**Hand-over after the visit: desktop Cartesian inspection robot**

The customer assembles electronics. An operator lays a board on the machine, which then checks solder joints, missing screws and barcodes by camera. They want about 300 a year, run them two shifts a day and pay for repairs themselves. Their own fitters must be able to change any motor or motor driver within an hour, with hand keys and a short list of spares.

- Travel: 200 x 200 mm over the work and 50 mm vertically. Speeds: 700 mm/s front to back, 750 mm/s across, 250 mm/s vertically. Return to a point within 0.02 mm.
- Work: up to 5 kg and 70 mm tall. Their fixtures use M4 screws at 15 mm pitch and two 4 mm pins 255 mm apart.
- Camera: their software needs a 29 mm square C-mount camera with a 35 mm lens, powered over its gigabit Ethernet cable. It must see at least 17 x 12 mm, on shiny and matt parts. Allow 1 kg for lights they may add.
- Bench bay, with everything moving: 430 mm wide, 550 mm deep, 950 mm under the shelf. At most 30 kg, as two people carry it.
- Supply: 100 to 240 V, 280 W at most.
- People strike and lean on machines: 200 N must break nothing. They may bolt it down where that happens.
- Emergency stop to ISO 13850. The camera must not drop when the power fails.
- Clean, dry indoor air.

Price: middle of the market; they will pay somewhat more for easy repair, not for show.

We build small automation machines. The tooling budget covers four injection moulds at most, and one fitter assembles each machine with hand tools.

## Design

## What the bay and the work ask for

The head needs wide lights, so its sweep will set the width. Estimated masses, to be weighed: table 1.7 kg, Z unit 2.3 kg, slide and head 3.6 kg. With their loads, X moves 6.7 kg, Y 6.9 kg and Z 4.6 kg. For abuse I work out 200 N near the table's front edge.

## Sharing the motions in a 430 mm bay

| Choice | Options | Decision |
|---|---|---|
| Frame | One column, or a portal | A portal fits: 180 mm table + 2 x 11 mm gaps + 2 x 90 mm columns = 382 mm. It needs a second column aligned. One column wins. |
| Level motions | Table on X and head on Y, or head on both | A head on both axes adds the beam and its 0.8 kg motor to 6.9 kg. Moving the table splits the load at 6.7 and 6.9 kg. |
| X and Y drive | Belt or 10 mm lead screw | At 750 mm/s the screw turns at 4,500 rpm; a 48 mm/turn belt pulley at 938 rpm. Belt. |
| Z drive | Belt or screw | A 10 mm lead needs only 1,500 rpm at 250 mm/s and multiplies the brake's hold. Screw. |

The column stands at the left rear. The lights pass 29 mm in front of it and the table 11 mm beside it. The optical axis sweeps 100 mm to either side of the table's centre.

One column bends. With the head fully right, 68 N x 246 mm = 16.7 N m. Taken as a plain 90 mm box with 4 mm walls (I = 1.7 x 10⁶ mm⁴), the column tilts 0.04 mrad, so the camera drops about 0.01 mm; base and beam add to that. I accept it, as it repeats.

## One set of drive parts for X and Y

Both axes use the same 60 mm stepper, 16-tooth pulley, 10 mm belt, 24 mm wide rail, idler and clamp. One set of spares then serves both axes.

- **Force:** 43 N x 7.64 mm = 0.33 N m; the 65 N peak takes 0.50 N m. The motor is rated at 0.83 N m. The belt bears 20 N/mm x 10 mm = 200 N.
- **Ramp:** on rubber feet, Y is held to 3.5 m/s², about 25 N. It reaches full speed in 0.75²/(2 x 3.5) = 80 mm. I estimate 11 N m of tipping against 17 N m from the weight. Full force is for a bolted-down machine. Those 17 N m also yield to a push of 25 N at the top of the 680 mm covers. So it must be bolted down wherever people work. Four steel spacers, not in the model yet, must come in the box for that, 28 mm across, 8 mm high and bored 9 mm. They take the place of the rubber feet and keep the air slots beneath the machine open. M8 screws come up through the bench, in holes 228 mm apart across and 272 mm front to back. They are 25 mm longer than the bench is thick: 8 mm for the spacer, 2 mm for the bottom plate and 15 mm in the base's thread. Unbolting then counts in the repair hour.
- **End stops:** a loaded Y carriage at full speed carries ½ x 6.9 x 0.75² = 1.9 J. A urethane ring with 6 mm of stroke takes it at a mean of 320 N. Travel, 2 mm overrun, buffer stroke and guide blocks need 307 mm of rail, so it is 308 mm.
- **Guides:** 200 N near the table's front edge acts 179 mm from the carriage's centre. Over blocks 46 mm apart this puts about 880 N on one, rated at 3.9 kN. At the left corner it also rolls them about their single rail by up to 200 N x 110 mm = 22 N m, still to be checked against their moment rating.
- **Table:** 9 mm thick. That load bends it by 29 N m at the bridge's edge. Through a row of eleven M4 holes the stress is 16 MPa, or about 50 MPa at a hole's edge; 6061-T6 yields near 240 MPa.

X's carriage reaches round its fixed cover with two ears and a bridge. The bridge clears the cover's screw heads by 0.85 mm.

## Holding the camera up

The loaded head weighs 45 N, or 0.072 N m at the screw. The motor turns the screw by a 1:1 toothed belt, and its power-off brake gives 0.22 N m, three times that. The rated 75 N leaves 30 N to accelerate 4.6 kg. Two angular-contact bearings carry the screw, and a cap clamps their outer rings.

## Lighting solder, screws and barcodes

One light cannot show them all. Three LED rings, 170, 122 and 78 mm across, light from low to steep angles. A fourth light shines along the optical axis by a half mirror at 45 degrees, for shiny faces. The lens hangs on the camera alone, clear of its guard, so a light knock on the guard does not press on it.

## Wires that move all day

Z's motor, brake and sensor share a 14 mm flat cable. It rolls at 18.8 mm radius in a trough of the beam, without a separate chain. The camera and light cables run through a 34 mm hose over the top. A clip squeezes the camera lead and keeps the hose's pull off its plug.

## Making 300 a year with few moulds

| Pieces | Material | Process and what it asks |
|---|---|---|
| Base | aluminium A356 | Sand cast: 5 mm walls, 7 mm roof, 1.5° draft; seats faced |
| Column, beam, X bed, Y carriage, head channel, heat sink, beam strip | aluminium 6063-T6 | Extruded: grooves, trough and fins come with the profile; seats milled |
| Table, X carriage, Z frame, slide, foot, small blocks | aluminium 6061-T6 | Milled |
| Console, Z cover, Z cap | ABS V0 | Three moulds: 3 mm walls, 1° draft |
| Base tray, brackets, hatch, stand, table bridge, small steel plates | steel sheet, galvanised or coated | Laser-cut, folded where needed |
| Beam end cap | ABS | Laser-cut from sheet |
| X cover, gussets, small head plates | aluminium 5052-H32 | Laser-cut, folded where needed |
| Light plate, hangers, straps | stainless steel 304 | Laser-cut; hangers and straps folded |
| Stop and buffer posts, spacers for bolting down; idler nuts | free-cutting steel | Turned; milled |
| Ring housings; their diffusers | 6061-T6; acrylic | Turned from tube |
| On-axis diffuser, mirror wedges | acrylic | Laser-cut from sheet |
| Labels, key film, stop disc | PET | Laser-cut film |
| Circuit boards | FR4 | Placed and reflowed |

Bought: motors, guides, ball screw, bearings, belts, supplies, camera, lens, buttons and sockets.

## Stopping safely

Each of the button's two contacts feeds its own force-guided relay. Capacitors hold the relays for 0.3 s while the axes ramp down; Y needs 0.75/3.5 = 0.21 s. Then motor power drops and the brake closes.

Nothing yet keeps hands out of the 11 and 29 mm gaps at the column while the axes run. A guard is needed whose door stays locked until they stand still; it has 46 mm of the bay's width to fit in, takes depth from the plugs behind, and must leave the stop button outside and in reach, though the table runs out 60 mm past the console.

## Building it, and opening it again

1. Build the X axis on its bed and screw it to the base.
2. Build the Y axis in the beam. Dowel the column to the base and the beam to the column, and draw four M8 rods tight.
3. Close the beam; fit the bench-built Z unit and the console.
4. Build the electronics on the bottom plate. Leads with 100 mm loops are plugged in while it lies beside the base.
5. Fit table, head, covers and hose.

Whether one fitter can do this with hand tools is to be tried on the first machine; the clinch nuts and board standoffs need a press, so they must come fitted.

The three driver boards are identical. Y's motor sits behind the hose's foot, with two screws, and a hatch with three; the beam's end cap and strip must also come off to slacken its belt, and the tray to unplug its lead from the driver board. Once its cover and cap, the hose and the hose's front bracket are off and its flat cable is unplugged, the Z unit comes off its carriage with four screws. X's motor is slow too: the table, bridge and cover come off above it, and the tray below.

## Check against the brief

Two needs are missed, as the model below still lacks the guard and the brake on the screw; no machine may ship until both are in.

| Target | Verdict |
|---|---|
| Travel 200 x 200 x 50 mm | Met: the end stops leave 204 x 204 x 54 mm |
| 700, 750 and 250 mm/s | To be tested loaded, as steppers lose torque with speed |
| Within 0.02 mm | To be tested; the steppers have no encoders |
| 5 kg work, 1 kg spare on head | Met on rated force: X's 43 N gives 6.7 kg 6.4 m/s², and Z's 75 N lifts 45 N |
| 70 mm tall | Met: 82 mm under the raised lights. Focus covers only a 50 mm band of heights; the customer must say whether that suffices on their tallest work. |
| Fixtures | Pins met: two 4 mm holes 255 mm apart. Of 187 M4 threads at 15 mm pitch, four give way to the table's screws; whether a fixture needs those is to be asked |
| Camera, 17 x 12 mm view | Camera (29 mm square, C mount, powered over gigabit Ethernet) and 35 mm lens met; the view, estimated at 19 x 14 mm, to be tested on shiny and matt parts |
| 430 mm wide | To be checked once the guard is drawn: 384 mm swept without it |
| 550 mm deep | Open for the same reason: 499 mm with the table run out and no guard; the bay then leaves 104 mm behind the rear panel for plugs |
| 950 mm high | To be tested. Covers reach 680 mm, and about 25 mm more with the brake on the screw; the hose crest is at 805 mm with the head 65 mm right of mid-travel, and rises as the head lifts or nears the column. |
| 30 kg | To be weighed complete: 26 kg estimated, and 0.14 kg for the four spacers, which leaves 3.9 kg for the guard |
| 100 to 240 V, 280 W | Voltage met by both supplies. Power to be tested: both supplies at full output give 24 V x 9.9 A = 238 W, which draws 280 W at an assumed 85% efficiency |
| 200 N | To be tested; only the table plate and the tilt of its guide blocks are worked out above. Sideways pushes of this size need the machine bolted by its four M8 threads. |
| ISO 13850 | To be tested, once the stop circuit's performance level is worked out to ISO 13849-1 |
| Head held without power | Missed: the brake holds the head only while Z's belt is whole. If that snaps, 4.6 kg falls: the brake must sit on the screw itself, where its 0.22 N m still holds the head's 0.072 N m. A longer screw end and a seat for the brake above the belt have to be worked out. The Z cover and cap must rise about 25 mm for it, as the brake is 29 mm long and only 6 mm are free above the screw; whether the hose still clears them is to be checked. |
| Two shifts | Flat cable and hose to be tested |
| Clean, dry air | Suits it; covers and wipers are the axes' only seals |
| One-hour repair, hand keys | To be timed with the guard fitted and the machine bolted down; the X and Y motors are the risk |
| Four moulds | Number met: three. Seven extrusion dies and the base's casting pattern draw on the same budget and are still to be costed |
| Price | Not costed; parts and labour to be added up before release |

design.py (build123d, millimetres) builds the pieces and their assembly, and ends with product, the parts list, where each made piece names the folder of its shop programs. Its other words: bodies: what moves as one, the first standing still; joins: how the copies of a body hold; joints: a tree, each at 0 in the pose drawn; stops: copies that meet at the end of a range; couples: gears, screws, belts and cables; cables: drawn only; order: each copy with the way it comes from, and how far; show: about six seconds of the product at work; carries: the load of its use; yearly: how many are made in a year; spec: the ratings, loads, sizes and flows of such a product; drives: what moves each axis; tools: tool points with their payload. Part 1 of 5:

FILE: design.py
"""Benchtop Cartesian inspection robot: one column, table on X, beam on Y, camera head on Z."""

import functools
import math

from build123d import *


UP, DOWN, RIGHT, LEFT, BACK, FRONT = (0, 0, 1), (0, 0, -1), (1, 0, 0), (-1, 0, 0), (0, 1, 0), (0, -1, 0)
CUT, COMMON = Mode.SUBTRACT, Mode.INTERSECT
PITCH = {2: 0.4, 2.5: 0.45, 3: 0.5, 4: 0.7, 5: 0.8, 6: 1, 8: 1.25}  # ISO 261 coarse
CLEARANCE = {2: 2.4, 2.5: 2.9, 2.9: 3.2, 3: 3.4, 4: 4.5, 5: 5.5, 8: 9}  # ISO 273 medium
COUNTERBORE = {3: 6.2, 4: 7.8, 5: 9.5}
DOWEL_FIT = 0.02  # reamed this much under for the tight end, over for the sliding end

# ---- base
BASE_CENTRE, BASE_W, BASE_D, BASE_H = (126, -72), 268, 340, 122
BASE_DRAFT, BASE_CORNER, BASE_EDGE = 1.5, 12, 5
BASE_WALL, BASE_ROOF, BASE_PAD = 5, 7, 5
BASE_RIB_T, BASE_RIB_H, BASE_RIB_X, BASE_RIB_YS = 4, 14, -14, (-63, 52)
FRONT_NOTCH, REAR_NOTCH = (140, 70), (192, 72)  # width and height
FOOT_D, FOOT_H, FOOT_SEAT, FOOT_X, FOOT_YS = 28, 8, 2, 114, (-153, 119)
FOOT_LUG = 16  # the feet come off, and their four M8 threads then bolt the robot to its bench
PLATE_T, PLATE_INSET, PLATE_BOSS, BOSS_D = 2, 3, (122, -18), 12  # bottom plate
BASE_Z = FOOT_H + PLATE_T
BASE_TOP = BASE_Z + BASE_H
STAND_X, STAND_Y, STAND_H, STAND_T, STAND_TOE, STAND_LIP = (23, 84), (-88, -150), 44, 1.5, -178, 7
STAND_FEET, STAND_TABS = (11, 18), ((-120, -96), (STAND_TOE, -159))

# ---- electronics in the base
SUPPLY_AT, SUPPLY_SIZE, SUPPLY_HOLES = (-37, -33), (115, 215, 30), (25, 75)
LOGIC_AT, LOGIC_SIZE, LOGIC_HOLES = (62, -30), (51, 78, 28), 27.5
FILTER_AT, FILTER_SIZE, FILTER_HOLES = (56, 82), (45, 44, 28), 28
EARTH_AT, BOND_AT, TOOTH_WASHER_T, LUG_T, EARTH_NUT_H = (98, 98), (-58, 117), 0.5, 0.8, 3.2
DECK_W, DECK_Y, DECK_Z, DECK_T, DECK_POST_X, DECK_POST_YS = 216, (-143, 57), 40, 1.5, 103, (-133, 47)
BOARD_T, BOARD_LIFT, CLINCH_HOLE = 1.6, 8, 4.2
CONTROLLER_AT, CONTROLLER_SIZE, CONTROLLER_HOLES, CONTROLLER_PROPS = (0, -91), (196, 96), (92, 36), ((-20, 43), (20, 43))
DRIVER_XS, DRIVER_Y, DRIVER_SIZE, DRIVER_HOLES = (66, -66, 0), 8, (64, 84), (27, 37)  # for X, Y and Z
PLUGS = {  # on the controller; those of the console lie along its front edge
    "Y": (-66, 41), "motor supply": (-33, 41), "Z": (0, 41), "logic supply": (33, 41), "X": (66, 41), "fan": (-88, 24), "switch box": (-70, 24), "I/O": (46, 27),
    "stop": (-56, -47), "ports": (-26, -47), "keys": (5.25, -47), "pendant": (26.5, -47), "start": (40, -47), "serial": (55, -47)}
LINK_PLUG, AXIS_PLUG, AXIS_WAYS, PORT_PLUG = (0, -36), (0, 36), {"motor": -11, "brake": 5, "sensor": 15.5}, (0, -15)
PANEL_Y, PANEL_W, PANEL_H, PANEL_T, PANEL_FOOT = 162.5, 204, 78, 1.5, 18
FAN_AT, FAN_S, FAN_T, FAN_HOLES = (-60, 41), 60, 15, 25
INLET_AT, INLET_CUT, INLET_HOLES = (66, 38), (27.5, 47.5), 20  # IEC 60320 C14 with switch and fuse
IO_AT, BOX_SOCKET_AT = (9, 22), (9, 50)
VENT_AT, VENT_SLOT, VENT_PITCH, VENT_COUNT = (62, -112), (56, 4), 8, 8
DSUB = {9: (25, 16.9), 15: (33.3, 25.3), 37: (63.5, 55.4)}  # IEC 60807-3: jack screws apart, shell width
DSUB_H, DSUB_FLANGE_T, DSUB_PLAY, JACK_L, LOOP_PLUG_T, LOOP_PLUG_SHELL = 8.4, 2.5, 1.5, 5, 3, 5.9

# ---- console
CONSOLE_W, CONSOLE_D, CONSOLE_LOW, CONSOLE_CREASE, CONSOLE_SLOPE, CONSOLE_R = 244, 53, 1, 78.5, 32, 8
SHELL_T, SHELL_DRAFT = 3, 1
CONSOLE_BOSSES, INSERT_L, STOP_RIB_T, STOP_RIB_SPAN, STOP_RIB_Z = ((-96, 33), (96, 33), (-26, 86)), 8, 1.5, 34, 68
OVERLAY_W, OVERLAY_T, OVERLAY_LOW, OVERLAY_SLOPE = 226, 0.5, 4.5, 62
STOP_AT, STOP_HOLE, STOP_DISC = (-77, 31.5), 16.2, 40
START_AT, START_HOLE = (91, 33), 22.2
KEYS_AT, KEYS_S, KEYS_T = (42, 32), 57, 1
KEYS_PLUG, KEYS_DROP, KEYS_DEPTH, KEYS_HOLES = (48, 42), 3, 4.2, (20, 17)
USB_AT, USB_BEZEL, LAN_AT, LAN_BEZEL = (9.5, 48.5), (19, 13), (33, 49.5), (22, 20)
PENDANT_AT, SERIAL_AT, DSUB_WALL = (86, 54.5), (77.5, 12.5), 1.5
PORT_BOARD_AT, PORT_BOARD_SIZE, PORT_HOLES, PORT_BOSS_H = (22, 46), (68, 44), (29, 17), 14
LAN_PEGS, LAN_PEG_D, USB_LEGS, USB_SLOT = ((-5.7, -3), (5.7, -3)), 3.15, ((-6.6, -1.8, 90), (6.6, -1.8, 90), (0, 2.4, 0)), (2.3, 1.3)

# ---- column and beam
COLUMN_S, COLUMN_H, COLUMN_R, COLUMN_GROOVES, GROOVE_W = 90, 290, (8, 3), (19, 73), 5
COLUMN_WALL, ROD_XS, ROD_YS, ROD_L = 4, (40, 76), (11, 79), 325
COLUMN_DOWELS, COLUMN_WAY, BLOCK_BOLT = ((58, 9), (82, 45)), (45, 45), (15, 45)
BEAM_Z, BEAM_H, BEAM_X = BASE_TOP + COLUMN_H, 115, (22, 335)
BEAM_LIP, BEAM_LINE, BEAM_PORT_ZS, SADDLE_AT = 17.5, 106, (6.5, 108), (45, 55)
BEAM_WALL, BEAM_FLOOR, BEAM_RIB, BEAM_WEB_Y, BEAM_CAP_T = 4.5, 6, 12, 25, 5
BEAM_WINDOW, BLOCK_WALL, BLOCK_WAY, BLOCK_NOTCH, SADDLE_T = (96, BEAM_RIB, 77), 7, (16, 60), (12, 16), 5
SEAT_STOCK = 0.4  # on the faces of a profile that are milled flat
STRIP_Y, STRIP_H, STRIP_TONGUE, STRIP_RIBS, STRIP_RIB_PITCH, STRIP_BAND = (2, 5), 70, 4, 9, 2.8, 60
HATCH_X, HATCH_Z, HATCH_T = (23, 118), (4, 90), 3
TRAY_X, TRAY_Y, TRAY_Z, TRAY_T, TRAY_LIP, TRAY_SKIRT = (-4, 94), (COLUMN_S, 141), 181, 2, 18, 28
TRAY_SOCKETS = ((26, 117), (62, 117))
HOSE_D, COLLAR_D, COLLAR_H, HOSE_LEAN = 34, 45, 34, 17
COLLAR_BORE, COLLAR_FLOOR, COLLAR_SCREW_R, HOSE_FOOT_AT = 22, 7, 15.5, (85, 119, 480)

# ---- what X and Y share; x runs toward the motor, y = 0 on the pulleys, z = 0 on the bed's floor
STROKE, OVERRUN, FLOOR_T, SEAT_DEEP = 200, 2, 8, 1
RAIL_L, RAIL_W, RAIL_H, RAIL_PITCH, RAIL_HOLES = 308, 24, 8.5, 40, 8
GUIDE_H, GUIDE_W, GUIDE_L, GUIDE_PITCH, GUIDE_HOLES = 14, 40, 45, 46, (7.5, 14)
CARRIAGE_LOW, CARRIAGE_T, CARRIAGE_L, WING_L, POST_H = GUIDE_H - SEAT_DEEP, 6, 72, 50, 20
CARRIAGE_TOP = CARRIAGE_LOW + CARRIAGE_T
MOTOR_AT, IDLER_AT, IDLER_SLOT, IDLER_SLOT_W, SLIDE_PLAY = 121, -140, (-11, 4.5), 7, 0.3
IDLER_NUT_X, IDLER_NUT_W, IDLER_NUT_T, IDLER_LUG_L = (-9, 5), 10, 4, 6
MOTOR_S, MOTOR_L, MOTOR_FLANGE, MOTOR_HOLES, MOTOR_PILOT, MOTOR_SHAFT = 60, 56, 5, 25, 36, 8
TEETH, BELT_PITCH, BELT_W, BELT_MID = 16, 3, 10, 6.4  # 3 mm round-tooth belt, 20 N of working tension for each mm of width
PULLEY_R, BELT_BACK, BELT_LAND, BELT_TOOTH = TEETH * BELT_PITCH / (2 * math.pi), 0.9, 0.38, 1.1
PULLEY_HUB, PULLEY_FLANGE, IDLER_H = 6, 18, 12.8
CLAMP_AT, CLAMP_L, CLAMP_Y, CLAMP_SLIT, CLAMP_GROOVES = -9, 25, (-11.5, 3), 1.5, 8
CLAMP_TEETH_Y, CLAMP_GROOVE_D, CLAMP_Z = -7.1, 2.2, (BELT_MID - BELT_W / 2 - 0.4, BELT_MID + BELT_W / 2 + 0.2)
SENSOR_AT, SENSOR_HOLES, SENSOR_WAY, SENSOR_WAY_D = (-118, 19), 8, (-98, 17), 12.5
FLAG_AT, FLAG_T, FLAG_W, FLAG_REACH, FLAG_HOLES = 6, 1, 9, 27, (5.5, -5.5)
STOP_POST = {"across": 8, "foot": 11, "neck": 6, "stud": 5, "root": 3.8}
BUFFER_POST = {"across": 14, "foot": CARRIAGE_LOW, "neck": 8, "stud": 8, "root": 6.2}
POST_STUD_L, POST_RELIEF, POST_TAP, BUMPER_D = 7.5, 2, 6, 10
BUFFER_D, BUFFER_H, BUFFER_Y = 24, 6.5, 17  # a buffer gives 6 of its 8 mm wall to the 2 J of a carriage at full speed; the rail is that much longer
POST_X = STROKE / 2 + OVERRUN + WING_L / 2 + BUFFER_D / 2

# ---- X axis and table
X_CENTRE, X_POSE, BED_W, BED_L = (191, -66.5), 7, 110, RAIL_L
BED_MID, X_RAIL_Y, BED_WALL, BED_SIDE = -22, -42, 3, 12
X_POST_YS, BED_SCREWS, BED_DOWELS, MOTOR_PLAY, X_COVER_GAP = (-68, BUFFER_Y), ((-100, 70), (-66, -15)), (-70, 40), 1.5, 2
X_COVER_T, WING_W, EAR_W, BRIDGE_LOW, BRIDGE_T, BRIDGE_L = 1.5, 132, 10, 24, 4, 66
TABLE_SIZE, TABLE_AHEAD, TABLE_R, TABLE_EDGE = (270, 180, 9), 54, 4, 0.8
TABLE_PITCH, TABLE_GRID, TABLE_SCREWS, TABLE_SINK = 15, (17, 11), (25, 50), 5
TABLE_DOWELS, TABLE_PIN_L, TABLE_PIN_SEAT = ((-127.5, 67.5), (127.5, 67.5)), 16, 7

# ---- Y axis
Y_CENTRE, Y_POSE, Z_OFFSET = 181, -65, 10  # the Z unit stands to the right of its guide blocks, so that it sweeps evenly about the table
Y_BELT_Z, Y_RAIL_Y = 42.5, -32.5
ARM_T, ARM_PLAY, ARM_HEAD, ARM_HEAD_L = 3, 1, (13, 8), 108

# ---- Z's flat cable, which rolls on edge in a trough of the beam; y and z as in the beam, x of what moves from the carriage's middle
RIBBON_W, RIBBON_T, RIBBON_Z, RIBBON_YS, RIBBON_FREE = 14, 1.4, 102, (28, 67), 130  # ten cores; the seats of both ends; both legs together
TROUGH_Z, TROUGH_WALL, TROUGH_LIP = (88, BEAM_H - BEAM_WALL), 4, 104
GRIP_XS, GRIP_L, GRIP_T, GRIP_HEEL, GRIP_HOLES, GRIP_SQUEEZE = (18, 178), 14, 5, 6, 4, 0.2
TOW_T, TOW_Y, TOW_LOW, TOW_NECK, TOW_SCREW_ZS = 1.5, (5.8, 11.8), 66, (96, 103), (70, 80)
PASS_AT, PASS_SIZE, PASS_DEEP = (-4, 94), (16, 6.2), 3

# ---- Z unit; y = 0 on the beam's face, z = 0 at the frame's lower edge
Z_LOW, Z_STROKE, Z_RISE = 430, 50, 40
Z_COVER_W, Z_COVER_Y, Z_COVER_Z, Z_COVER_R, Z_COVER_EDGE = 119, (-72, 21, 60), (0, 250), 28, 10
Z_COVER_STEP, Z_CAP_SLOPE, Z_COVER_SCREWS, Z_RECESS = (-2, 110), ((24, 112), (60, 146)), (25, 121.5, 196), (9, 1.6)
Z_GROOVE = (46.5, 236, 18, 3, 1.2)  # half width, top, corner radius, width, depth
Z_FRAME_Y, Z_FRAME_H, Z_FRAME_W, Z_LAND_Y = (-17, -9), 204, 111.6, -26
Z_MOUNT_XS, Z_MOUNT_ZS, Z_WAY = (-48, 48), (6, 93), (41, 122)
Z_LAP_L, Z_LAP_LOW, Z_LAP_PLAY = 3, 118, 0.2
Z_RAIL_X, Z_RAIL_Y, Z_RAIL_Z, Z_RAIL_L, Z_RAIL_W, Z_RAIL_H = -21, -23, 90, 160, 15, 10
Z_GUIDE_ZS, Z_GUIDE_H, Z_GUIDE_W, Z_GUIDE_L, Z_GUIDE_HOLES = (45, 105), 16, 32, 42, (10, 12.5)
SLIDE_W, SLIDE_Y, SLIDE_Z = 80, (-62, Z_RAIL_Y - Z_GUIDE_H), (-49, 130)
SLIDE_POCKETS = {"screw": 10, "stop": 8, "front": 8, "sides": 1.5}  # their depths
Z_FOOT_Y, Z_FOOT_T, Z_FOOT_LIP = (-74, -28), 9, (14, 27)
SCREW_AT, SCREW_D, SCREW_LEAD, SCREW_END, JOURNAL_D = (12, -37), 10, 10, 100, 6
NUT_D, NUT_L, NUT_FLANGE, NUT_PCD, NUT_BRACKET_T = 23, 28, (40, 26, 6), 31, 10
BEARING_D, BEARING_W, LOCK_NUT_H, Z_BLOCK_X, Z_BLOCK_Y, Z_BLOCK_H, Z_PLATE_T = 17, 6, 3, (-20, 40), (-53, -6), 16, 3
BEARING_CAP_D, BEARING_CAP_PCD, BEARING_PROUD = 30, 23, 0.4  # the outer rings stand proud of their seat by more than their widths can stray
Z_BELT_SPAN, Z_BELT_W, Z_BELT_MID, Z_MOTOR_SLIDE = 57, 6, 17, 2
Z_MOTOR_S, Z_MOTOR_L, Z_BRAKE_L, Z_MOTOR_HOLES, Z_MOTOR_PILOT, Z_MOTOR_SHAFT = 42, 41, 29, 15.5, 22, 5
Z_POST_AT, Z_FLAG_AT, Z_CAP_POSTS, Z_CAP_POST_L, JUNCTION_AT = (12, 30), (32, 30), (42, 180), 50, (-26, 135)
Z_PLATE_LOW = Z_FRAME_H + Z_BLOCK_H
Z_MOTOR_AT = (SCREW_AT[0], SCREW_AT[1] + Z_BELT_SPAN)

# ---- optical head; on the optical axis, z = 0 on the light plate
HEAD_Y, HEAD_Z = -114, 284
CHANNEL_W, CHANNEL_Y, CHANNEL_Z, CHANNEL_T = 88, (8, 40), (22, 218), 4
HEAD_MOUNT_X, HEAD_MOUNT_ZS, HEAD_DOWEL_Z = 32, (67, 92.5), 80
SEAT_W, SEAT_TOP, SEAT_T = 76, 115, 3.5  # the milled seat in the web of the channel
LIGHT_PLATE_D, LIGHT_PLATE_T, LIGHT_PLATE_EAR = 170, 2, 47
GUSSET_T, GUSSET_H, GUSSET_Y, GUSSET_FOOT, GUSSET_HOLES = 3, 51, (-30, 9, 39), 66, (22, (29, 44), 59.5, (-14, 26))
RINGS = {"low": (170, 134, -43, 22), "middle": (122, 76, -32, 22), "top": (78, 40, -8, 20)}  # outside, bore, top, height
RING_ROOFS, RING_WALL, RING_NECK, RING_WAY = {"low": 8, "middle": 8, "top": 5}, 2.5, 68, 6
DIFFUSER_T, DIFFUSER_PLAY, DIFFUSER_CONE = 2, 0.15, 5
HANGER_ANGLE, HANGER_R, HANGER_W, HANGER_T, HANGER_FLANGE = 52, 52, 15, 2, (7, 12)
STRAP_ANGLE, STRAP_W, STRAP_T, STRAP_HOLES = 63, 16, 1.5, (55, 74)
COAX_W, COAX_Y, COAX_H, COAX_LID = 66, (-39, 25), 30, 3
COAX_SCREWS, COAX_FLOOR, COAX_ROOM, COAX_WINDOW, COAX_EYE, COAX_BOARD = (27, 14), 3, 47, (40, 27), 28, (44, 22)
MIRROR_SIZE, MIRROR_ANGLE, COAX_STEP = (46, 35, 1), 45, -15
COAX_SIDE_HOLES, RING_SIDE_HOLES, RING_VENT = ((-33, 6.5), (-9, 6.5)), (16, -4), (-96, -8.5)
SINK_T, SINK_Z, SINK_BASE, SINK_FINS, SINK_PITCH, SINK_GAP, SINK_SCREWS = 8, (1, 34), 4, 14, 3.6, 1.8, (29, 17)
LENS_D, LENS_Z, LENS_PLAY = 40, (34, 61), 0.5
GUARD_D, GUARD_X, GUARD_Y, GUARD_Z, LENS_SHELF_T, LENS_SHELF_SCREWS = 54, (-37, 32), -10, (35, 55), 3, ((-31, 26), (-3, 22))
CAMERA_S, CAMERA_Z, CAMERA_HOLES = 29, (73, 102), ((0, 84), (-10, 75), (10, 75))
CAMERA_PLATE_T, CAMERA_PLATE_Z, CAMERA_POST_X, CAMERA_POST_Z = 3, (69, 89), (-25, -17), (59, 115)
SHELF_T, SHELF_Z, SHELF_Y, COLLAR_Y, SHELF_SCREW_ZS = 2, (178, 222), (-11, 36), 11, (188, 208)
BRACKET_Y, BRACKET_Z, BRACKET_HOLES = (-15, 5), (165, 250), (25, 243.5, 10, 4)
CLIP_Z, CLIP_T, CLIP_ROOM, CLIP_HOLES, TAB_AT, TAB_T = 147, 0.8, 6, 10, (22, 64), 2
SPARE_HOLES, FLANGE_HOLES = ((19, 145), (27, 145), (-30, 146), (33, 118), (35, 101)), (66, 141)
LIGHT_WAYS, COAX_WAY, BUSH_D, RUBBER_GRIP, LIGHT_JUNCTION_AT = ((0, 30), (0, 49), (0, 75.5)), (19, -32), 8, 0.4, (20, 178)
CAMERA_LEAD_D = 4
CLIP_DEEP = CAMERA_LEAD_D - RUBBER_GRIP  # the clip squeezes the lead, and keeps the hose's pull off the camera's plug
CAMERA_LEAD_Y = CHANNEL_Y[1] - CHANNEL_T - CLIP_DEEP / 2
SEAT_Y = CHANNEL_Y[1] - SEAT_T


# ---- frames of the sub-assemblies
def frame(origin, x=RIGHT, z=UP):
    return Location(Plane(origin, x_dir=x, z_dir=z))


ORIGIN = Location()
BASE = frame((*BASE_CENTRE, BASE_Z))
TOP = frame((0, 0, BASE_TOP))
BEAM = frame((0, 0, BEAM_Z))
TRAY = frame((0, 0, TRAY_Z))
CONSOLE = BASE * Pos(0, -BASE_D / 2, 0) * Rot(-BASE_DRAFT, 0, 0)
FACE = CONSOLE * Pos(0, -CONSOLE_D, 0) * Rot(90, 0, 0)
SLOPE = CONSOLE * Pos(0, -CONSOLE_D, CONSOLE_CREASE) * Rot(CONSOLE_SLOPE, 0, 0)
KEYS = SLOPE * Pos(*KEYS_AT, OVERLAY_T)
KEY_BOARD = KEYS * Pos(0, -KEYS_DROP, -KEYS_DEPTH - BOARD_T)
PORT_BOARD = FACE * Pos(*PORT_BOARD_AT, -SHELL_T - PORT_BOSS_H - BOARD_T)
REAR = BASE * frame((0, PANEL_Y, 0), LEFT, BACK)
CONTROLLER = BASE * Pos(*CONTROLLER_AT, DECK_Z + BOARD_LIFT)
DRIVERS = [BASE * Pos(x, DRIVER_Y, DECK_Z + BOARD_LIFT) for x in DRIVER_XS]
HOSE_FOOT = Pos(*HOSE_FOOT_AT) * Rot(0, HOSE_LEAN, 0)
X_AXIS = frame((X_CENTRE[0] + BED_MID, X_CENTRE[1], BASE_TOP + FLOOR_T), BACK)
Y_AXIS = frame((Y_CENTRE, BEAM_WEB_Y, BEAM_Z + Y_BELT_Z), LEFT, FRONT)
X_CARRIAGE, Y_CARRIAGE = X_AXIS * Pos(X_POSE, 0, 0), Y_AXIS * Pos(Y_POSE, 0, 0)
TABLE = X_CARRIAGE * Pos(-TABLE_AHEAD, BED_MID, BRIDGE_LOW + BRIDGE_T)
TOW = BEAM * Pos(Y_CENTRE - Y_POSE, 0, 0)
GRIPS = [TOW * frame((GRIP_XS[0], RIBBON_YS[0], RIBBON_Z), LEFT, BACK), BEAM * frame((GRIP_XS[1], RIBBON_YS[1], RIBBON_Z), RIGHT, FRONT)]
Z_UNIT = frame((Y_CENTRE - Y_POSE + Z_OFFSET, 0, Z_LOW))
Z_RAIL = Z_UNIT * frame((Z_RAIL_X, Z_RAIL_Y, Z_RAIL_Z), DOWN, FRONT)
Z_GUIDES = [Z_RAIL * Pos(Z_RAIL_Z - z, 0, 0) for z in Z_GUIDE_ZS]
Z_SCREW, Z_MOTOR = Z_UNIT * Pos(*SCREW_AT, Z_PLATE_LOW), Z_UNIT * Pos(*Z_MOTOR_AT, Z_PLATE_LOW)
Z_NUT = Z_UNIT * Pos(*SCREW_AT, SLIDE_Z[1] + NUT_BRACKET_T)
JUNCTION = Z_UNIT * frame((JUNCTION_AT[0], Z_FRAME_Y[1], JUNCTION_AT[1]), RIGHT, BACK)
MOTORS = [axis * Pos(MOTOR_AT, 0, -FLOOR_T) for axis in (X_AXIS, Y_AXIS)]
IDLERS = [axis * Pos(IDLER_AT, 0, 0) for axis in (X_AXIS, Y_AXIS)]
PULLEYS = [axis * Pos(MOTOR_AT, 0, BELT_MID) for axis in (X_AXIS, Y_AXIS)]
Z_PULLEYS = [shaft * Pos(0, 0, Z_BELT_MID) for shaft in (Z_MOTOR, Z_SCREW)]
CLAMPS = [carriage * Pos(CLAMP_AT, 0, 0) for carriage in (X_CARRIAGE, Y_CARRIAGE)]
SENSORS = [*(axis * Pos(*SENSOR_AT, 0) for axis in (X_AXIS, Y_AXIS)), Z_UNIT * frame((Z_FLAG_AT[0], Z_LAND_Y, Z_FLAG_AT[1] + Z_RISE + FLAG_REACH - 3), DOWN, FRONT)]
FLAGS = [*(carriage * Pos(FLAG_AT, SENSOR_AT[1], CARRIAGE_LOW) for carriage in (X_CARRIAGE, Y_CARRIAGE)), Z_UNIT * frame((Z_FLAG_AT[0], SLIDE_Y[1], Z_FLAG_AT[1]), DOWN, FRONT)]
HEAD = frame((Y_CENTRE - Y_POSE + Z_OFFSET, HEAD_Y, HEAD_Z))
LIGHT_JUNCTION = HEAD * frame((LIGHT_JUNCTION_AT[0], CHANNEL_Y[1] - CHANNEL_T, LIGHT_JUNCTION_AT[1]), RIGHT, FRONT)
RING_AT = {name: HEAD * Pos(0, 0, top) for name, (_, _, top, _) in RINGS.items()}
RING_BOARDS = {name: at * Pos(0, 0, -RING_ROOFS[name]) * Rot(180, 0, 0) for name, at in RING_AT.items()}
HANGERS = [HEAD * Rot(0, 0, HANGER_ANGLE + 90 * k) for k in range(4)]
STRAPS = [HEAD * Rot(0, 0, STRAP_ANGLE + 90 * k) for k in range(4)]
COAX_LEDS = HEAD * frame((0, COAX_Y[0], (COAX_H + COAX_FLOOR) / 2), RIGHT, BACK)
MIRROR = HEAD * Pos(0, 0, (COAX_H + COAX_FLOOR) / 2) * Rot(-MIRROR_ANGLE, 0, 0)
COLLARS = [HEAD * Pos(0, COLLAR_Y, SHELF_Z[1]), HOSE_FOOT]


# ---- patterns
def grid(us, vs):
    return [(u, v) for u in us for v in vs]


def corners(du, dv, about=(0, 0)):
    return grid((about[0] - du, about[0] + du), (about[1] - dv, about[1] + dv))


def row(pitch, count, about=0):
    return [about + pitch * (k - (count - 1) / 2) for k in range(count)]


def circle(r, count, first=0):
    return [(r * math.cos(a := math.radians(first + 360 * k / count)), r * math.sin(a)) for k in range(count)]


def both(size, about=0):
    return about - size / 2, about + size / 2


def on(frames, way, level, points):
    """Places on the face that looks along way; each point gives the other two of x, y and z."""
    k = [abs(v) for v in way].index(1)
    return [f * frame((*p[:k], level, *p[k:]), BACK if k == 0 else RIGHT, way) for f in (frames if isinstance(frames, list) else [frames]) for p in points]


def sides(at, half, points):
    return on(at, LEFT, -half, points) + on(at, RIGHT, half, points)


def ring_board_radii(name):
    outside, inside, _, _ = RINGS[name]
    return inside / 2 + DIFFUSER_T + 0.5, outside / 2 - RING_WALL - 1


STAND_SCREWS = grid((STAND_X[0] - STAND_FEET[0] + 4, STAND_X[1] + STAND_FEET[1] - 7), [sum(tab) / 2 for tab in STAND_TABS])
TRAY_TIES = grid(row(19, 4, sum(TRAY_X) / 2), [TRAY_LIP - 7])
BEAM_PORTS = grid(COLUMN_GROOVES, BEAM_PORT_ZS)
GUIDE_POINTS = [x + dx for x in both(GUIDE_PITCH) for dx in both(2 * GUIDE_HOLES[0])]
GRIP_POINTS = grid(both(2 * GRIP_HOLES), [-(RIBBON_W + GRIP_HEEL) / 2])
Z_FRAME_MID = sum(Z_FRAME_Y) / 2
Z_COVER_SIDE = Z_COVER_W / 2 - (Z_COVER_Y[1] - Z_FRAME_MID) * math.tan(math.radians(SHELL_DRAFT))
DECK_BOARDS = on(CONTROLLER, UP, BOARD_T, [*corners(*CONTROLLER_HOLES), *CONTROLLER_PROPS]) + on(DRIVERS, UP, BOARD_T, corners(*DRIVER_HOLES))
DSUBS = {"Pendant socket-1": (15, FACE * Pos(*PENDANT_AT, -DSUB_WALL)), "Serial socket-1": (9, FACE * Pos(*SERIAL_AT, -DSUB_WALL)),
         "Serial socket-2": (9, REAR * Pos(-BOX_SOCKET_AT[0], BOX_SOCKET_AT[1], -PANEL_T)), "IO socket-1": (37, REAR * Pos(-IO_AT[0], IO_AT[1], -PANEL_T))}

SCREWS = {
    "feet": ("Button M8x20", FOOT_SEAT + PLATE_T, "frame", on(BASE, DOWN, -PLATE_T - FOOT_SEAT, grid((-FOOT_X, FOOT_X), FOOT_YS))),
    "bottom plate": ("Button M4x10", PLATE_T, "frame", on(BASE, DOWN, -PLATE_T, grid((-PLATE_BOSS[0], PLATE_BOSS[0]), PLATE_BOSS[1:]))),
    "supply": ("Button M4x6", PLATE_T, "frame", on(BASE, DOWN, -PLATE_T, corners(*SUPPLY_HOLES, SUPPLY_AT))),
    "logic supply": ("Button M3x5", PLATE_T, "frame", on(BASE, DOWN, -PLATE_T, grid(LOGIC_AT[:1], both(2 * LOGIC_HOLES, LOGIC_AT[1])))),
    "filter": ("Button M3x5", 1, "frame", on(BASE, UP, 1, grid(both(2 * FILTER_HOLES, FILTER_AT[0]), FILTER_AT[1:]))),
    "earth": ("Button M4x16", PLATE_T, "frame", on(BASE, DOWN, -PLATE_T, [EARTH_AT])),
    "bond": ("Button M4x8", TOOTH_WASHER_T + LUG_T, "frame", on(BASE, DOWN, BASE_H - BASE_ROOF - BASE_PAD - TOOTH_WASHER_T - LUG_T, [BOND_AT])),
    "deck posts": ("Button M4x8", PLATE_T, "frame", on(BASE, DOWN, -PLATE_T, grid((-DECK_POST_X, DECK_POST_X), DECK_POST_YS))),
    "deck": ("Button M4x8", DECK_T, "frame", on(BASE, UP, DECK_Z + DECK_T, grid((-DECK_POST_X, DECK_POST_X), DECK_POST_YS))),
    "boards": ("Button M3x6", BOARD_T, "frame", DECK_BOARDS),
    "rear panel": ("Button M3x6", PLATE_T, "frame", on(BASE, DOWN, -PLATE_T, grid(row(80, 3), [PANEL_Y - PANEL_FOOT + 6]))),
    "fan": ("Cap M3x18", FAN_T, "frame", on(BASE, FRONT, PANEL_Y - PANEL_T - FAN_T, corners(FAN_HOLES, FAN_HOLES, FAN_AT))),
    "inlet": ("Flat M3x6", 3, "frame", on(BASE, BACK, PANEL_Y + 3, grid(both(2 * INLET_HOLES, INLET_AT[0]), INLET_AT[1:]))),
    "loop plug": ("Button M3x6", LOOP_PLUG_T, "frame", on(DSUBS["Serial socket-2"][1], UP, PANEL_T + JACK_L + LOOP_PLUG_T, grid(both(DSUB[9][0]), [0]))),
    "console": ("Cap M4x12", BASE_WALL, "frame", on(CONSOLE, BACK, BASE_WALL, CONSOLE_BOSSES)),
    "key board": ("Button M2.5x6", BOARD_T, "frame", on(KEY_BOARD, DOWN, 0, corners(*KEYS_HOLES))),
    "port board": ("Tapping 2.9x9.5", BOARD_T, "frame", on(PORT_BOARD, DOWN, 0, corners(*PORT_HOLES))),
    "stand": ("Button M3x6", STAND_T, "frame", on(TOP, UP, STAND_T, STAND_SCREWS)),
    "tray": ("Button M4x6", TRAY_T, "frame", on(TRAY, BACK, COLUMN_S + TRAY_T, TRAY_TIES[::2])),
    "end block": ("Cap M4x25", BEAM_X[0] - 4.5, "frame", on(BEAM, LEFT, 4.5, BEAM_PORTS)),
    "block bolt": ("Cap M5x120", BEAM_H - 5.2, "frame", on(BEAM, UP, BEAM_H - 5.2, [BLOCK_BOLT])),
    "saddle": ("Cap M4x8", BLOCK_WALL - 4, "frame", on(BEAM, LEFT, 4, [SADDLE_AT])),
    "end cap": ("Button M4x12", BEAM_CAP_T, "frame", on(BEAM, RIGHT, BEAM_X[1] + BEAM_CAP_T, BEAM_PORTS)),
    "hatch": ("Button M3x8", HATCH_T, "frame", on(BEAM, BACK, COLUMN_S + HATCH_T, [(32, 84), (110, 84), (110, 20)])),
    "hose foot": ("Button M3x6", HATCH_T, "frame", on(HOSE_FOOT, BACK, COLUMN_S + 2 * HATCH_T - HOSE_FOOT_AT[1], grid((-15, 15), [-28]))),
    "rear collar": ("Button M3x8", HATCH_T, "frame", on(COLLARS[1], DOWN, -HATCH_T, circle(COLLAR_SCREW_R, 3, 90))),
    "strip": ("Button M3x8", STRIP_Y[1] - STRIP_Y[0], "frame", on(Y_AXIS, UP, BEAM_WEB_Y - STRIP_Y[0], [(-POST_X, BUFFER_Y)])),
    "fixed grip": ("Button M3x8", TROUGH_WALL, "frame", on(GRIPS[1], DOWN, -TROUGH_WALL, GRIP_POINTS)),
    "moving grip": ("Button M3x6", TOW_T, "Z unit", on(GRIPS[0], DOWN, -TOW_T, GRIP_POINTS)),
    "tow arm": ("Button M2.5x6", TOW_T, "Z unit", on(TOW, RIGHT, CARRIAGE_L / 2 + TOW_T, grid([sum(TOW_Y) / 2], TOW_SCREW_ZS))),
    "bed": ("Flat M5x16", FLOOR_T, "frame", on(X_AXIS, UP, 0, grid(*BED_SCREWS))),
    "X cover": ("Button M3x6", X_COVER_T, "frame", on(X_AXIS, UP, POST_H + X_COVER_T, grid((-POST_X, POST_X), X_POST_YS))),
    "bridge": ("Flat M3x10", BRIDGE_T, "table", on(X_CARRIAGE, UP, BRIDGE_LOW + BRIDGE_T, corners(15, (WING_W - EAR_W) / 2, (0, BED_MID)))),
    "table": ("Cap M4x8", TABLE_SIZE[2] - TABLE_SINK, "table", on(TABLE, UP, TABLE_SIZE[2] - TABLE_SINK, corners(*TABLE_SCREWS, (TABLE_AHEAD, 0)))),
    "Z frame": ("Cap M4x10", 3.8, "Z unit", on(Z_UNIT, FRONT, Z_FRAME_Y[1] - 3.8, grid(Z_MOUNT_XS, Z_MOUNT_ZS))),
    "Z rail": ("Cap M3x12", Z_RAIL_H - 4.5, "Z unit", on(Z_RAIL, UP, Z_RAIL_H - 4.5, grid(row(RAIL_PITCH, 4), [0]))),
    "Z sensor": ("Button M3x8", 3, "Z unit", on(SENSORS[2], UP, 3, grid(both(2 * SENSOR_HOLES), [0]))),
    "junction": ("Button M3x8", 3, "Z unit", on(JUNCTION, UP, 3, grid((-13, 13), [0]))),
    "bearing block": ("Cap M4x30", Z_BLOCK_H + Z_PLATE_T, "Z unit", on(Z_UNIT, UP, Z_PLATE_LOW + Z_PLATE_T, grid((-13, 31), [Z_FRAME_MID]))),
    "motor plate": ("Cap M4x10", Z_PLATE_T, "Z unit", on(Z_SCREW, UP, Z_PLATE_T, grid((-21.5, 21.5), [-9]))),
    "bearing cap": ("Cap M3x8", Z_PLATE_T, "Z unit", on(Z_SCREW, UP, Z_PLATE_T, circle(BEARING_CAP_PCD / 2, 3, 90))),
    "Z motor": ("Cap M3x6", Z_PLATE_T, "Z unit", on(Z_MOTOR, UP, Z_PLATE_T, corners(Z_MOTOR_HOLES, Z_MOTOR_HOLES))),
    "Z bottom": ("Button M3x8", Z_PLATE_T, "Z unit", on(Z_UNIT, DOWN, -Z_PLATE_T, grid((-25, 25), [Z_FRAME_MID]))),
    "Z cover": ("Button M3x8", Z_COVER_SIDE - Z_RECESS[1] - Z_FRAME_W / 2, "Z unit", sides(Z_UNIT, Z_COVER_SIDE - Z_RECESS[1], grid([Z_FRAME_MID], Z_COVER_SCREWS))),
    "Z cap": ("Button M3x8", SHELL_T, "Z unit", on(Z_UNIT, BACK, Z_FRAME_Y[1] + Z_CAP_POST_L + SHELL_T, grid(both(2 * Z_CAP_POSTS[0]), Z_CAP_POSTS[1:]))),
    "slide": ("Cap M3x10", 6.5, "head", on(Z_GUIDES, UP, Z_GUIDE_H + 6.5, corners(*Z_GUIDE_HOLES))),
    "Z flag": ("Button M3x6", FLAG_T, "head", on(FLAGS[2], DOWN, -FLAG_T, grid(both(2 * FLAG_HOLES[0]), FLAG_HOLES[1:]))),
    "nut bracket": ("Cap M4x18", NUT_BRACKET_T, "head", on(Z_NUT, UP, 0, grid((-15, 15), [-19]))),
    "ball nut": ("Cap M3x12", NUT_FLANGE[2], "head", on(Z_NUT, UP, NUT_FLANGE[2], circle(NUT_PCD / 2, 2, 30) + circle(NUT_PCD / 2, 2, 150))),
    "Z foot": ("Cap M5x20", Z_FOOT_T, "head", on(Z_UNIT, DOWN, SLIDE_Z[0] - Z_FOOT_T, grid((-28, 28), [sum(SLIDE_Y) / 2]))),
    "head": ("Cap M4x12", SEAT_T, "head", on(HEAD, FRONT, SEAT_Y, grid(both(2 * HEAD_MOUNT_X), HEAD_MOUNT_ZS))),
    "gussets": ("Button M3x8", GUSSET_T, "head", sides(HEAD, CHANNEL_W / 2 + GUSSET_T, grid(GUSSET_HOLES[:1], GUSSET_HOLES[1]))),
    "gusset feet": ("Button M3x8", GUSSET_T, "head", on(HEAD, UP, GUSSET_T, grid(both(2 * GUSSET_HOLES[2]), GUSSET_HOLES[3]))),
    "coax": ("Flat M3x40", COAX_H + COAX_LID + LIGHT_PLATE_T, "head", on(HEAD, UP, COAX_H + COAX_LID, corners(*COAX_SCREWS))),
    "heat sink": ("Button M3x12", SINK_T - 2, "head", on(HEAD, FRONT, COAX_Y[0] - SINK_T + 2, grid(both(2 * SINK_SCREWS[0]), SINK_SCREWS[1:]))),
    "hanger tops": ("Flat M3x6", LIGHT_PLATE_T, "head", on(HANGERS, UP, 0, [(HANGER_R, HANGER_FLANGE[0])])),
    "hanger feet": ("Button M3x6", HANGER_T, "head", on(HANGERS, UP, RINGS["middle"][2] + HANGER_T, [(HANGER_R, -HANGER_FLANGE[0])])),
    "strap tops": ("Button M3x6", STRAP_T, "head", on(STRAPS, UP, RINGS["middle"][2] + STRAP_T, [(STRAP_HOLES[0], 0)])),
    "strap feet": ("Button M3x6", STRAP_T, "head", on(STRAPS, UP, RINGS["low"][2] + STRAP_T, [(STRAP_HOLES[1], 0)])),
    **{f"{name} board": ("Button M2.5x6", BOARD_T, "head", on(at, UP, BOARD_T, circle(sum(ring_board_radii(name)) / 2, 3))) for name, at in RING_BOARDS.items()},
    "lens guard": ("Flat M4x12", SEAT_T, "head", on(HEAD, BACK, CHANNEL_Y[1], grid((-28, 16), [sum(GUARD_Z) / 2]))),
    "lens shelf": ("Button M3x8", LENS_SHELF_T, "head", on(HEAD, UP, GUARD_Z[1] + LENS_SHELF_T, grid(*LENS_SHELF_SCREWS))),
    "light junction": ("Button M3x6", 3, "head", on(LIGHT_JUNCTION, UP, 3, grid((-13, 13), [0]))),
    "camera post": ("Flat M3x10", SEAT_T, "head", on(HEAD, BACK, CHANNEL_Y[1], grid([sum(CAMERA_POST_X) / 2], (70, 105)))),
    "camera plate": ("Flat M3x8", CAMERA_PLATE_T, "head", on(HEAD, FRONT, -CAMERA_S / 2 - CAMERA_PLATE_T, grid([sum(CAMERA_POST_X) / 2], (64, 74)))),
    "camera": ("Cap M2x6", CAMERA_PLATE_T, "head", on(HEAD, FRONT, -CAMERA_S / 2 - CAMERA_PLATE_T, CAMERA_HOLES)),
    "clip": ("Button M3x5", CLIP_T, "head", on(HEAD, FRONT, CHANNEL_Y[1] - CHANNEL_T - CLIP_T, grid(both(2 * CLIP_HOLES), [CLIP_Z]))),
    "tab": ("Button M3x6", TAB_T, "head", on(HEAD, RIGHT, CHANNEL_W / 2 + TAB_T, grid(both(10, TAB_AT[0]), TAB_AT[1:]))),
    "shelf": ("Button M3x6", SHELF_T, "head", sides(HEAD, CHANNEL_W / 2 + SHELF_T, grid([24], SHELF_SCREW_ZS))),
    "bracket": ("Button M3x6", SHELF_T, "head", sides(HEAD, CHANNEL_W / 2 + 2 * SHELF_T, grid([-2], SHELF_SCREW_ZS))),
    "head hose": ("Set M4x5", 0, "head", on([COLLARS[0] * Rot(0, 0, a) for a in (-60, 60)], BACK, HOSE_D / 2 + 5, [(0, COLLAR_H - 10)])),
    "rear hose": ("Set M4x5", 0, "frame", on([COLLARS[1] * Rot(0, 0, a) for a in (-60, 60)], BACK, HOSE_D / 2 + 5, [(0, COLLAR_H - 10)])),
    "head collar": ("Button M3x6", SHELF_T, "head", on(COLLARS[0], DOWN, -SHELF_T, circle(COLLAR_SCREW_R, 3, 90))),
}
for k, (name, axis, carriage, rail_y, body) in enumerate((("X", X_AXIS, X_CARRIAGE, X_RAIL_Y, "table"), ("Y", Y_AXIS, Y_CARRIAGE, Y_RAIL_Y, "Z unit"))):
    SCREWS |= {
        f"{name} rail": ("Cap M4x10", RAIL_H - 4.5, "frame", on(axis, UP, RAIL_H - 4.5 - SEAT_DEEP, grid(row(RAIL_PITCH, RAIL_HOLES), [rail_y]))),
        f"{name} motor": ("Cap M4x10", MOTOR_FLANGE, "frame", on(MOTORS[k], DOWN, -MOTOR_FLANGE, corners(MOTOR_HOLES, MOTOR_HOLES))),
        f"{name} idler": ("Cap M5x25", IDLER_H + FLOOR_T, "frame", on(IDLERS[k], UP, IDLER_H, [(0, 0)])),
        f"{name} tension": ("Button M3x10", RAIL_L / 2 + IDLER_AT + IDLER_NUT_X[0], "frame", on(axis, LEFT, -RAIL_L / 2, [(0, -FLOOR_T / 2)])),
        f"{name} sensor": ("Button M3x8", 3, "frame", on(SENSORS[k], UP, 3, grid(both(2 * SENSOR_HOLES), [0]))),
        f"{name} guides": ("Cap M3x6", 2.8, body, on(carriage, UP, CARRIAGE_LOW + 2.8, grid(GUIDE_POINTS, both(2 * GUIDE_HOLES[1], rail_y)))),
        f"{name} clamp": ("Cap M3x8", 2.8, body, on(CLAMPS[k], UP, CARRIAGE_LOW + 2.8, grid((-8, 8), [-1]))),
        f"{name} flag": ("Button M3x6", FLAG_T, body, on(FLAGS[k], DOWN, -FLAG_T, grid(both(2 * FLAG_HOLES[0]), FLAG_HOLES[1:]))),
    }
for name, at, bore, width, body in (("X pulley", PULLEYS[0], MOTOR_SHAFT, BELT_W, "X rotor"), ("Y pulley", PULLEYS[1], MOTOR_SHAFT, BELT_W, "Y rotor"),
                                    ("Z motor pulley", Z_PULLEYS[0], Z_MOTOR_SHAFT, Z_BELT_W, "Z rotor"), ("Z screw pulley", Z_PULLEYS[1], Z_MOTOR_SHAFT, Z_BELT_W, "Z screw")):
    level = -width / 2 - 1 - PULLEY_HUB / 2  # one set screw bears on the shaft's flat, the other beside it
    SCREWS[name] = ("Set M3x4", 0, body, on(at, BACK, bore / 2 + 3.5, [(0, level)]) + on(at, RIGHT, bore / 2 + 4, [(0, level)]))

CLINCHED = {  # screws that go into thin sheet have clinch nuts on its far side: the piece and its thickness
    "filter": ("Bottom plate", PLATE_T), "rear panel": ("Rear panel", PANEL_T), "fan": ("Rear panel", PANEL_T), "inlet": ("Rear panel", PANEL_T),
    "gusset feet": ("Light plate", LIGHT_PLATE_T), "hanger tops": ("Ring hanger", HANGER_T), "bracket": ("Hose shelf", SHELF_T)}
POSTS = on(X_AXIS, UP, 0, grid((-POST_X, POST_X), X_POST_YS[:1])) + on(Z_UNIT, FRONT, Z_LAND_Y, [Z_POST_AT])
BUFFER_POSTS = on([X_AXIS, Y_AXIS], UP, 0, grid((-POST_X, POST_X), [BUFFER_Y]))
CAP_POSTS = on(Z_UNIT, BACK, Z_FRAME_Y[1], grid(both(2 * Z_CAP_POSTS[0]), Z_CAP_POSTS[1:]))
RODS = grid(ROD_XS, ROD_YS)
DOWELS = {  # each stands half in either piece; its z points into the one that slides on
    "bed": on(X_AXIS, UP, -FLOOR_T, grid(BED_DOWELS, BED_SCREWS[1][:1])),
    "column": on(TOP, UP, 0, COLUMN_DOWELS),
    "beam": on(BEAM, UP, 0, COLUMN_DOWELS),
    "Z frame": on(Z_UNIT, FRONT, Z_FRAME_Y[1], grid([0], Z_MOUNT_ZS)),
    "head": on(HEAD, FRONT, CHANNEL_Y[1], grid(both(2 * HEAD_MOUNT_X), [HEAD_DOWEL_Z])),
    "Z foot": on(Z_UNIT, DOWN, SLIDE_Z[0], grid((-16, 16), [sum(SLIDE_Y) / 2])),
    "bearing block": on(Z_UNIT, UP, Z_FRAME_H, grid((-4, 22), [Z_FRAME_MID])),
}
TABLE_PINS = on(X_CARRIAGE, UP, BRIDGE_LOW, grid([0], both(WING_W - EAR_W, BED_MID)))  # from the carriage through the bridge into the table
DOWEL_D, DOWEL_L = 4, 10


# ---- features
def seen(own, places, below=0):
    """Places in a piece's own frame, moved down their z."""
    return [own.inverse() * p * Pos(0, 0, -below) for p in places]


def outline(*points):
    """A polygon; a third number rounds that corner."""
    with BuildSketch() as shape:
        flat = [p[:2] for p in points]
        turn = sum(a[0] * b[1] - a[1] * b[0] for a, b in zip(flat, flat[1:] + flat[:1]))
        Polygon(*(flat if turn > 0 else flat[::-1]), align=None)
        for x, y, *r in points:
            if r and r[0]:
                fillet(shape.vertices().sort_by_distance((x, y, 0))[0], r[0])
    return shape.sketch


def panel(us, vs, r=0):
    return outline((us[0], vs[0], r), (us[1], vs[0], r), (us[1], vs[1], r), (us[0], vs[1], r))


def prism(sketch, axis, span, mode=Mode.ADD):
    """A sketch, drawn in the other two of x, y and z, extruded along the axis."""
    plane = {"x": Plane.YZ.offset(min(span)), "y": Plane.XZ.offset(-max(span)), "z": Plane.XY.offset(min(span))}[axis]
    return extrude(plane * sketch, amount=abs(span[1] - span[0]), dir=plane.z_dir, mode=mode)


def block(xs, ys, zs, mode=Mode.ADD):
    with Locations((sum(xs) / 2, sum(ys) / 2, sum(zs) / 2)):
        Box(abs(xs[1] - xs[0]), abs(ys[1] - ys[0]), abs(zs[1] - zs[0]), mode=mode)


def stub(places, d, height, top=None, mode=Mode.ADD):
    """A round that rises from each place; with top, a cone."""
    with Locations(*places):
        if top is None:
            Cylinder(d / 2, height, align=(Align.CENTER, Align.CENTER, Align.MIN), mode=mode)
        else:
            Cone(d / 2, top / 2, height, align=(Align.CENTER, Align.CENTER, Align.MIN), mode=mode)


def bore(places, d, depth):
    stub(seen(ORIGIN, places, depth), d, depth, mode=CUT)


def slots(places, length, width, depth):
    for place in places:
        with BuildSketch(mode=Mode.PRIVATE) as slot:
            SlotOverall(length, width)
        extrude(place * slot.sketch, amount=-depth, mode=CUT)


def turned(*points):
    """A profile of (radius, z), revolved about z."""
    return revolve(Plane.XZ * outline(*points), Axis.Z)


def size_of(name):
    d, length = SCREWS[name][0].split()[1].lstrip("M").split("x")
    return float(d), float(length)


def clear(name, own, sink=0):
    """The clearance holes of a set of screws, with a counterbore or a countersink."""
    kind, grip, _, places = SCREWS[name]
    d = size_of(name)[0]
    bore(seen(own, places), CLEARANCE[d], grip)
    if sink:
        stub(seen(own, places), COUNTERBORE[d], sink, mode=CUT)
    if kind.startswith("Flat"):
        stub(seen(own, places, 0.62 * d), d, 0.62 * d, top=2.24 * d, mode=CUT)


def tapped(places, d, depth):
    """Blind threads, drilled two pitches deeper."""
    bore(places, d, depth)
    bore(places, round(d - PITCH[d], 2), depth + 2 * PITCH[d])


def thread(name, own, through=0):
    """The threads that a set of screws goes into."""
    _, grip, _, places = SCREWS[name]
    d, length = size_of(name)
    if through:
        bore(seen(own, places, grip), d, through)
    else:
        tapped(seen(own, places, grip), d, length - grip + 2 * PITCH[d])


def clinch_holes(name, own):
    _, grip, _, places = SCREWS[name]
    bore(seen(own, places, grip), CLINCH_HOLE, CLINCHED[name][1])


def lead_in(places, d, c=0.5):
    stub(seen(ORIGIN, places, c), d, c, top=d + 2 * c, mode=CUT)


def dowel_seats(places, own, depth=DOWEL_L / 2 + 1):
    bore(seen(own, places), DOWEL_D - DOWEL_FIT, depth)
    lead_in(seen(own, places), DOWEL_D - DOWEL_FIT, 0.3)


def dowel_holes(places, own, depth=DOWEL_L / 2 + 1):
    mouths = [place * Rot(180, 0, 0) for place in seen(own, places)]
    bore(mouths, DOWEL_D + DOWEL_FIT, depth)
    lead_in(mouths, DOWEL_D + DOWEL_FIT, 0.3)

def folded(line, t):
    """The section of a sheet bent at right angles, inside radius t; the metal lies left of the line."""
    ways = [(Vector(b) - Vector(a)).normalized() for a, b in zip(line, line[1:])]
    lefts = [Vector(-w.Y, w.X) * t for w in ways]
    near, far = [line[0]], [tuple(Vector(line[0]) + lefts[0])[:2]]
    for k, point in enumerate(line[1:-1]):
        inward = ways[k].cross(ways[k + 1]).Z > 0
        near.append((*point, 2 * t if inward else t))
        far.append((*tuple(Vector(point) + lefts[k] + lefts[k + 1])[:2], t if inward else 2 * t))
    return outline(*near, line[-1], tuple(Vector(line[-1]) + lefts[-1])[:2], *far[::-1])


def drafted(sketch, plane, length, draft):
    """A sketch on a plane, drawn out along its normal with draft; a negative draft widens it."""
    with BuildPart(mode=Mode.PRIVATE) as solid:
        extrude(plane * sketch, amount=length, dir=plane.z_dir)
        draft_faces = [f for f in solid.faces() if abs(f.normal_at().dot(plane.z_dir)) < 0.01]
    return solid.solid().draft(draft_faces, plane, draft)


def dsub_outline(pins, grow=0):
    w, h = DSUB[pins][1] / 2 + grow + 0.7, DSUB_H / 2 + grow
    lean = 2 * h * math.tan(math.radians(10))
    return outline((-w + lean, -h, 2.5), (w - lean, -h, 2.5), (w, h, 2.5), (-w, h, 2.5))


def dsub_cutout(copy, own, depth, jack=3.2):
    """For a socket behind the panel: the plug's shell passes too."""
    pins, place = DSUBS[copy]
    at = own.inverse() * place
    extrude(at * dsub_outline(pins, DSUB_PLAY), amount=depth, mode=CUT)
    stub(on(at, UP, 0, grid(both(DSUB[pins][0]), [0])), jack, depth, mode=CUT)


# ---- base
def base_outside():
    with BuildPart() as solid:
        add(drafted(panel(both(BASE_W), both(BASE_D), BASE_CORNER), Plane.XY, BASE_H, BASE_DRAFT))
        fillet(solid.faces().sort_by(Axis.Z)[-1].edges(), BASE_EDGE)
    return solid.part


def base_casting():
    """The base as it leaves the sand, without stock: an open box with bosses, pads and ribs."""
    side, end, ceiling = BASE_W / 2 - BASE_WALL, BASE_D / 2 - BASE_WALL, BASE_H - BASE_ROOF
    under = lambda drop: Plane.XY.offset(ceiling - drop)
    tip, blend = FOOT_X - FOOT_LUG / 2, BASE_CORNER - BASE_WALL
    half = [(tip, -end, blend), (tip, FOOT_YS[0] + FOOT_LUG / 2, FOOT_LUG / 2 - 0.5), (side, FOOT_YS[0] + FOOT_LUG / 2, blend)]
    for (x, y), w in ((PLATE_BOSS, BOSS_D), ((FOOT_X, FOOT_YS[1]), FOOT_LUG)):  # lugs on the side wall take the threads of the feet and the bottom plate
        (y0, y1), x, r = both(w, y), x - w / 2, w / 2 - 0.5
        half += [(side, y0, blend), (x, y0, r), (x, y1, r), (side, y1, blend)]
    half.append((side, end, blend))
    column = [-c for c in BASE_CENTRE]
    with BuildPart() as room:
        add(drafted(outline(*half, *[(-x, y, r) for x, y, r in half[::-1]]), Plane.XY, ceiling, BASE_DRAFT))
        add(drafted(panel((-BASE_W / 2, column[0] + COLUMN_S), (column[1], BASE_D / 2), 6), under(BASE_PAD), BASE_PAD, -10), mode=CUT)
        stub(seen(BASE, SCREWS["bed"][3], FLOOR_T + BASE_ROOF + BASE_PAD), 14, BASE_PAD, top=18, mode=CUT)
        for ribs in (panel(both(BASE_RIB_T, BASE_RIB_X), both(BASE_D)), *(panel(both(BASE_W), both(BASE_RIB_T, y)) for y in BASE_RIB_YS)):
            add(drafted(ribs, under(BASE_RIB_H), BASE_RIB_H, -2), mode=CUT)
        fillet(room.edges().group_by(Axis.Z)[-1], 3)
    with BuildPart() as base:
        add(base_outside())
        add(room.part, mode=CUT)
        for (w, h), side in ((FRONT_NOTCH, -1), (REAR_NOTCH, 1)):  # ways to the console and for the rear panel
            prism(outline((-w / 2, 0), (w / 2, 0), (w / 2 - 3, h, 6), (3 - w / 2, h, 6)), "y", (side * (BASE_D / 2 - 9), side * BASE_D), CUT)
    return base.part


def make_base():
    roof = lambda places: seen(BASE, places)
    with BuildPart() as base:
        add(base_casting())
        thread("feet", BASE)
        thread("bottom plate", BASE)
        thread("bond", BASE, BASE_ROOF + BASE_PAD)
        thread("stand", BASE, BASE_ROOF)
        thread("bed", BASE, BASE_ROOF + BASE_PAD)
        clear("console", BASE)
        dowel_seats(DOWELS["bed"], BASE, BASE_ROOF)
        dowel_seats(DOWELS["column"], BASE)
        bore(roof(on(TOP, UP, 0, RODS)), CLEARANCE[8], BASE_ROOF + BASE_PAD)
        bore(roof(on(TOP, UP, 0, [COLUMN_WAY])), 32, BASE_ROOF + BASE_PAD)  # cables up the column
        bore(roof(on(X_AXIS, UP, -FLOOR_T, [(IDLER_AT + sum(IDLER_NUT_X) / 2, 0)])), 22, BASE_ROOF)  # room for the idler's nut
        bore(roof(on(X_AXIS, UP, -FLOOR_T, [SENSOR_WAY])), SENSOR_WAY_D, BASE_ROOF)  # the sensor's cable with its plug
        half = MOTOR_S / 2 + MOTOR_PLAY  # the motor's window, wider at its lead's outlet; the bed covers all of it
        extrude(roof(MOTORS[:1])[0] * panel((-half, half), (-half - 3, half), 8.5), amount=-BASE_ROOF, mode=CUT)
    return base.part


def make_bottom_plate():
    with BuildPart() as plate:
        prism(panel(both(BASE_W - 2 * PLATE_INSET), both(BASE_D - 2 * PLATE_INSET), BASE_CORNER - PLATE_INSET), "z", (-PLATE_T, 0))
        for name in ("feet", "bottom plate", "supply", "logic supply", "earth", "deck posts", "rear panel"):
            clear(name, BASE)
        clinch_holes("filter", BASE)
        slots(on(ORIGIN, UP, 0, grid(VENT_AT[:1], row(VENT_PITCH, VENT_COUNT, VENT_AT[1]))), *VENT_SLOT, PLATE_T)  # air inlet
    return plate.part


def make_rear_panel():
    face = lambda points: on(ORIGIN, BACK, PANEL_Y, points)
    with BuildPart() as rear:
        prism(folded([(PANEL_Y - PANEL_FOOT, 0), (PANEL_Y, 0), (PANEL_Y, PANEL_H)], PANEL_T), "x", both(PANEL_W))
        for name in ("rear panel", "fan", "inlet"):
            clinch_holes(name, BASE)
        prism(panel(both(INLET_CUT[0], INLET_AT[0]), both(INLET_CUT[1], INLET_AT[1]), 1), "y", (PANEL_Y - PANEL_T, PANEL_Y), CUT)
        for dz in row(6, 9):  # the fan's guard
            slots(face([(FAN_AT[0], FAN_AT[1] + dz)]), round(2 * math.sqrt(28**2 - dz**2)), 4, PANEL_T)
        for copy in ("Serial socket-2", "IO socket-1"):
            dsub_cutout(copy, BASE, PANEL_T)
    return rear.part


def make_board_deck():
    with BuildPart() as deck:
        prism(panel(both(DECK_W), DECK_Y, 4), "z", (DECK_Z, DECK_Z + DECK_T))
        clear("deck", BASE)
        bore(seen(BASE, DECK_BOARDS, BOARD_T + BOARD_LIFT - DECK_T), CLINCH_HOLE, DECK_T)
        slots(on(ORIGIN, UP, DECK_Z + DECK_T, grid(row(56, 3), row(14, 4, CONTROLLER_AT[1])) + grid(DRIVER_XS, row(14, 4, DRIVER_Y))), 40, 7, DECK_T)  # air from the supplies
    return deck.part
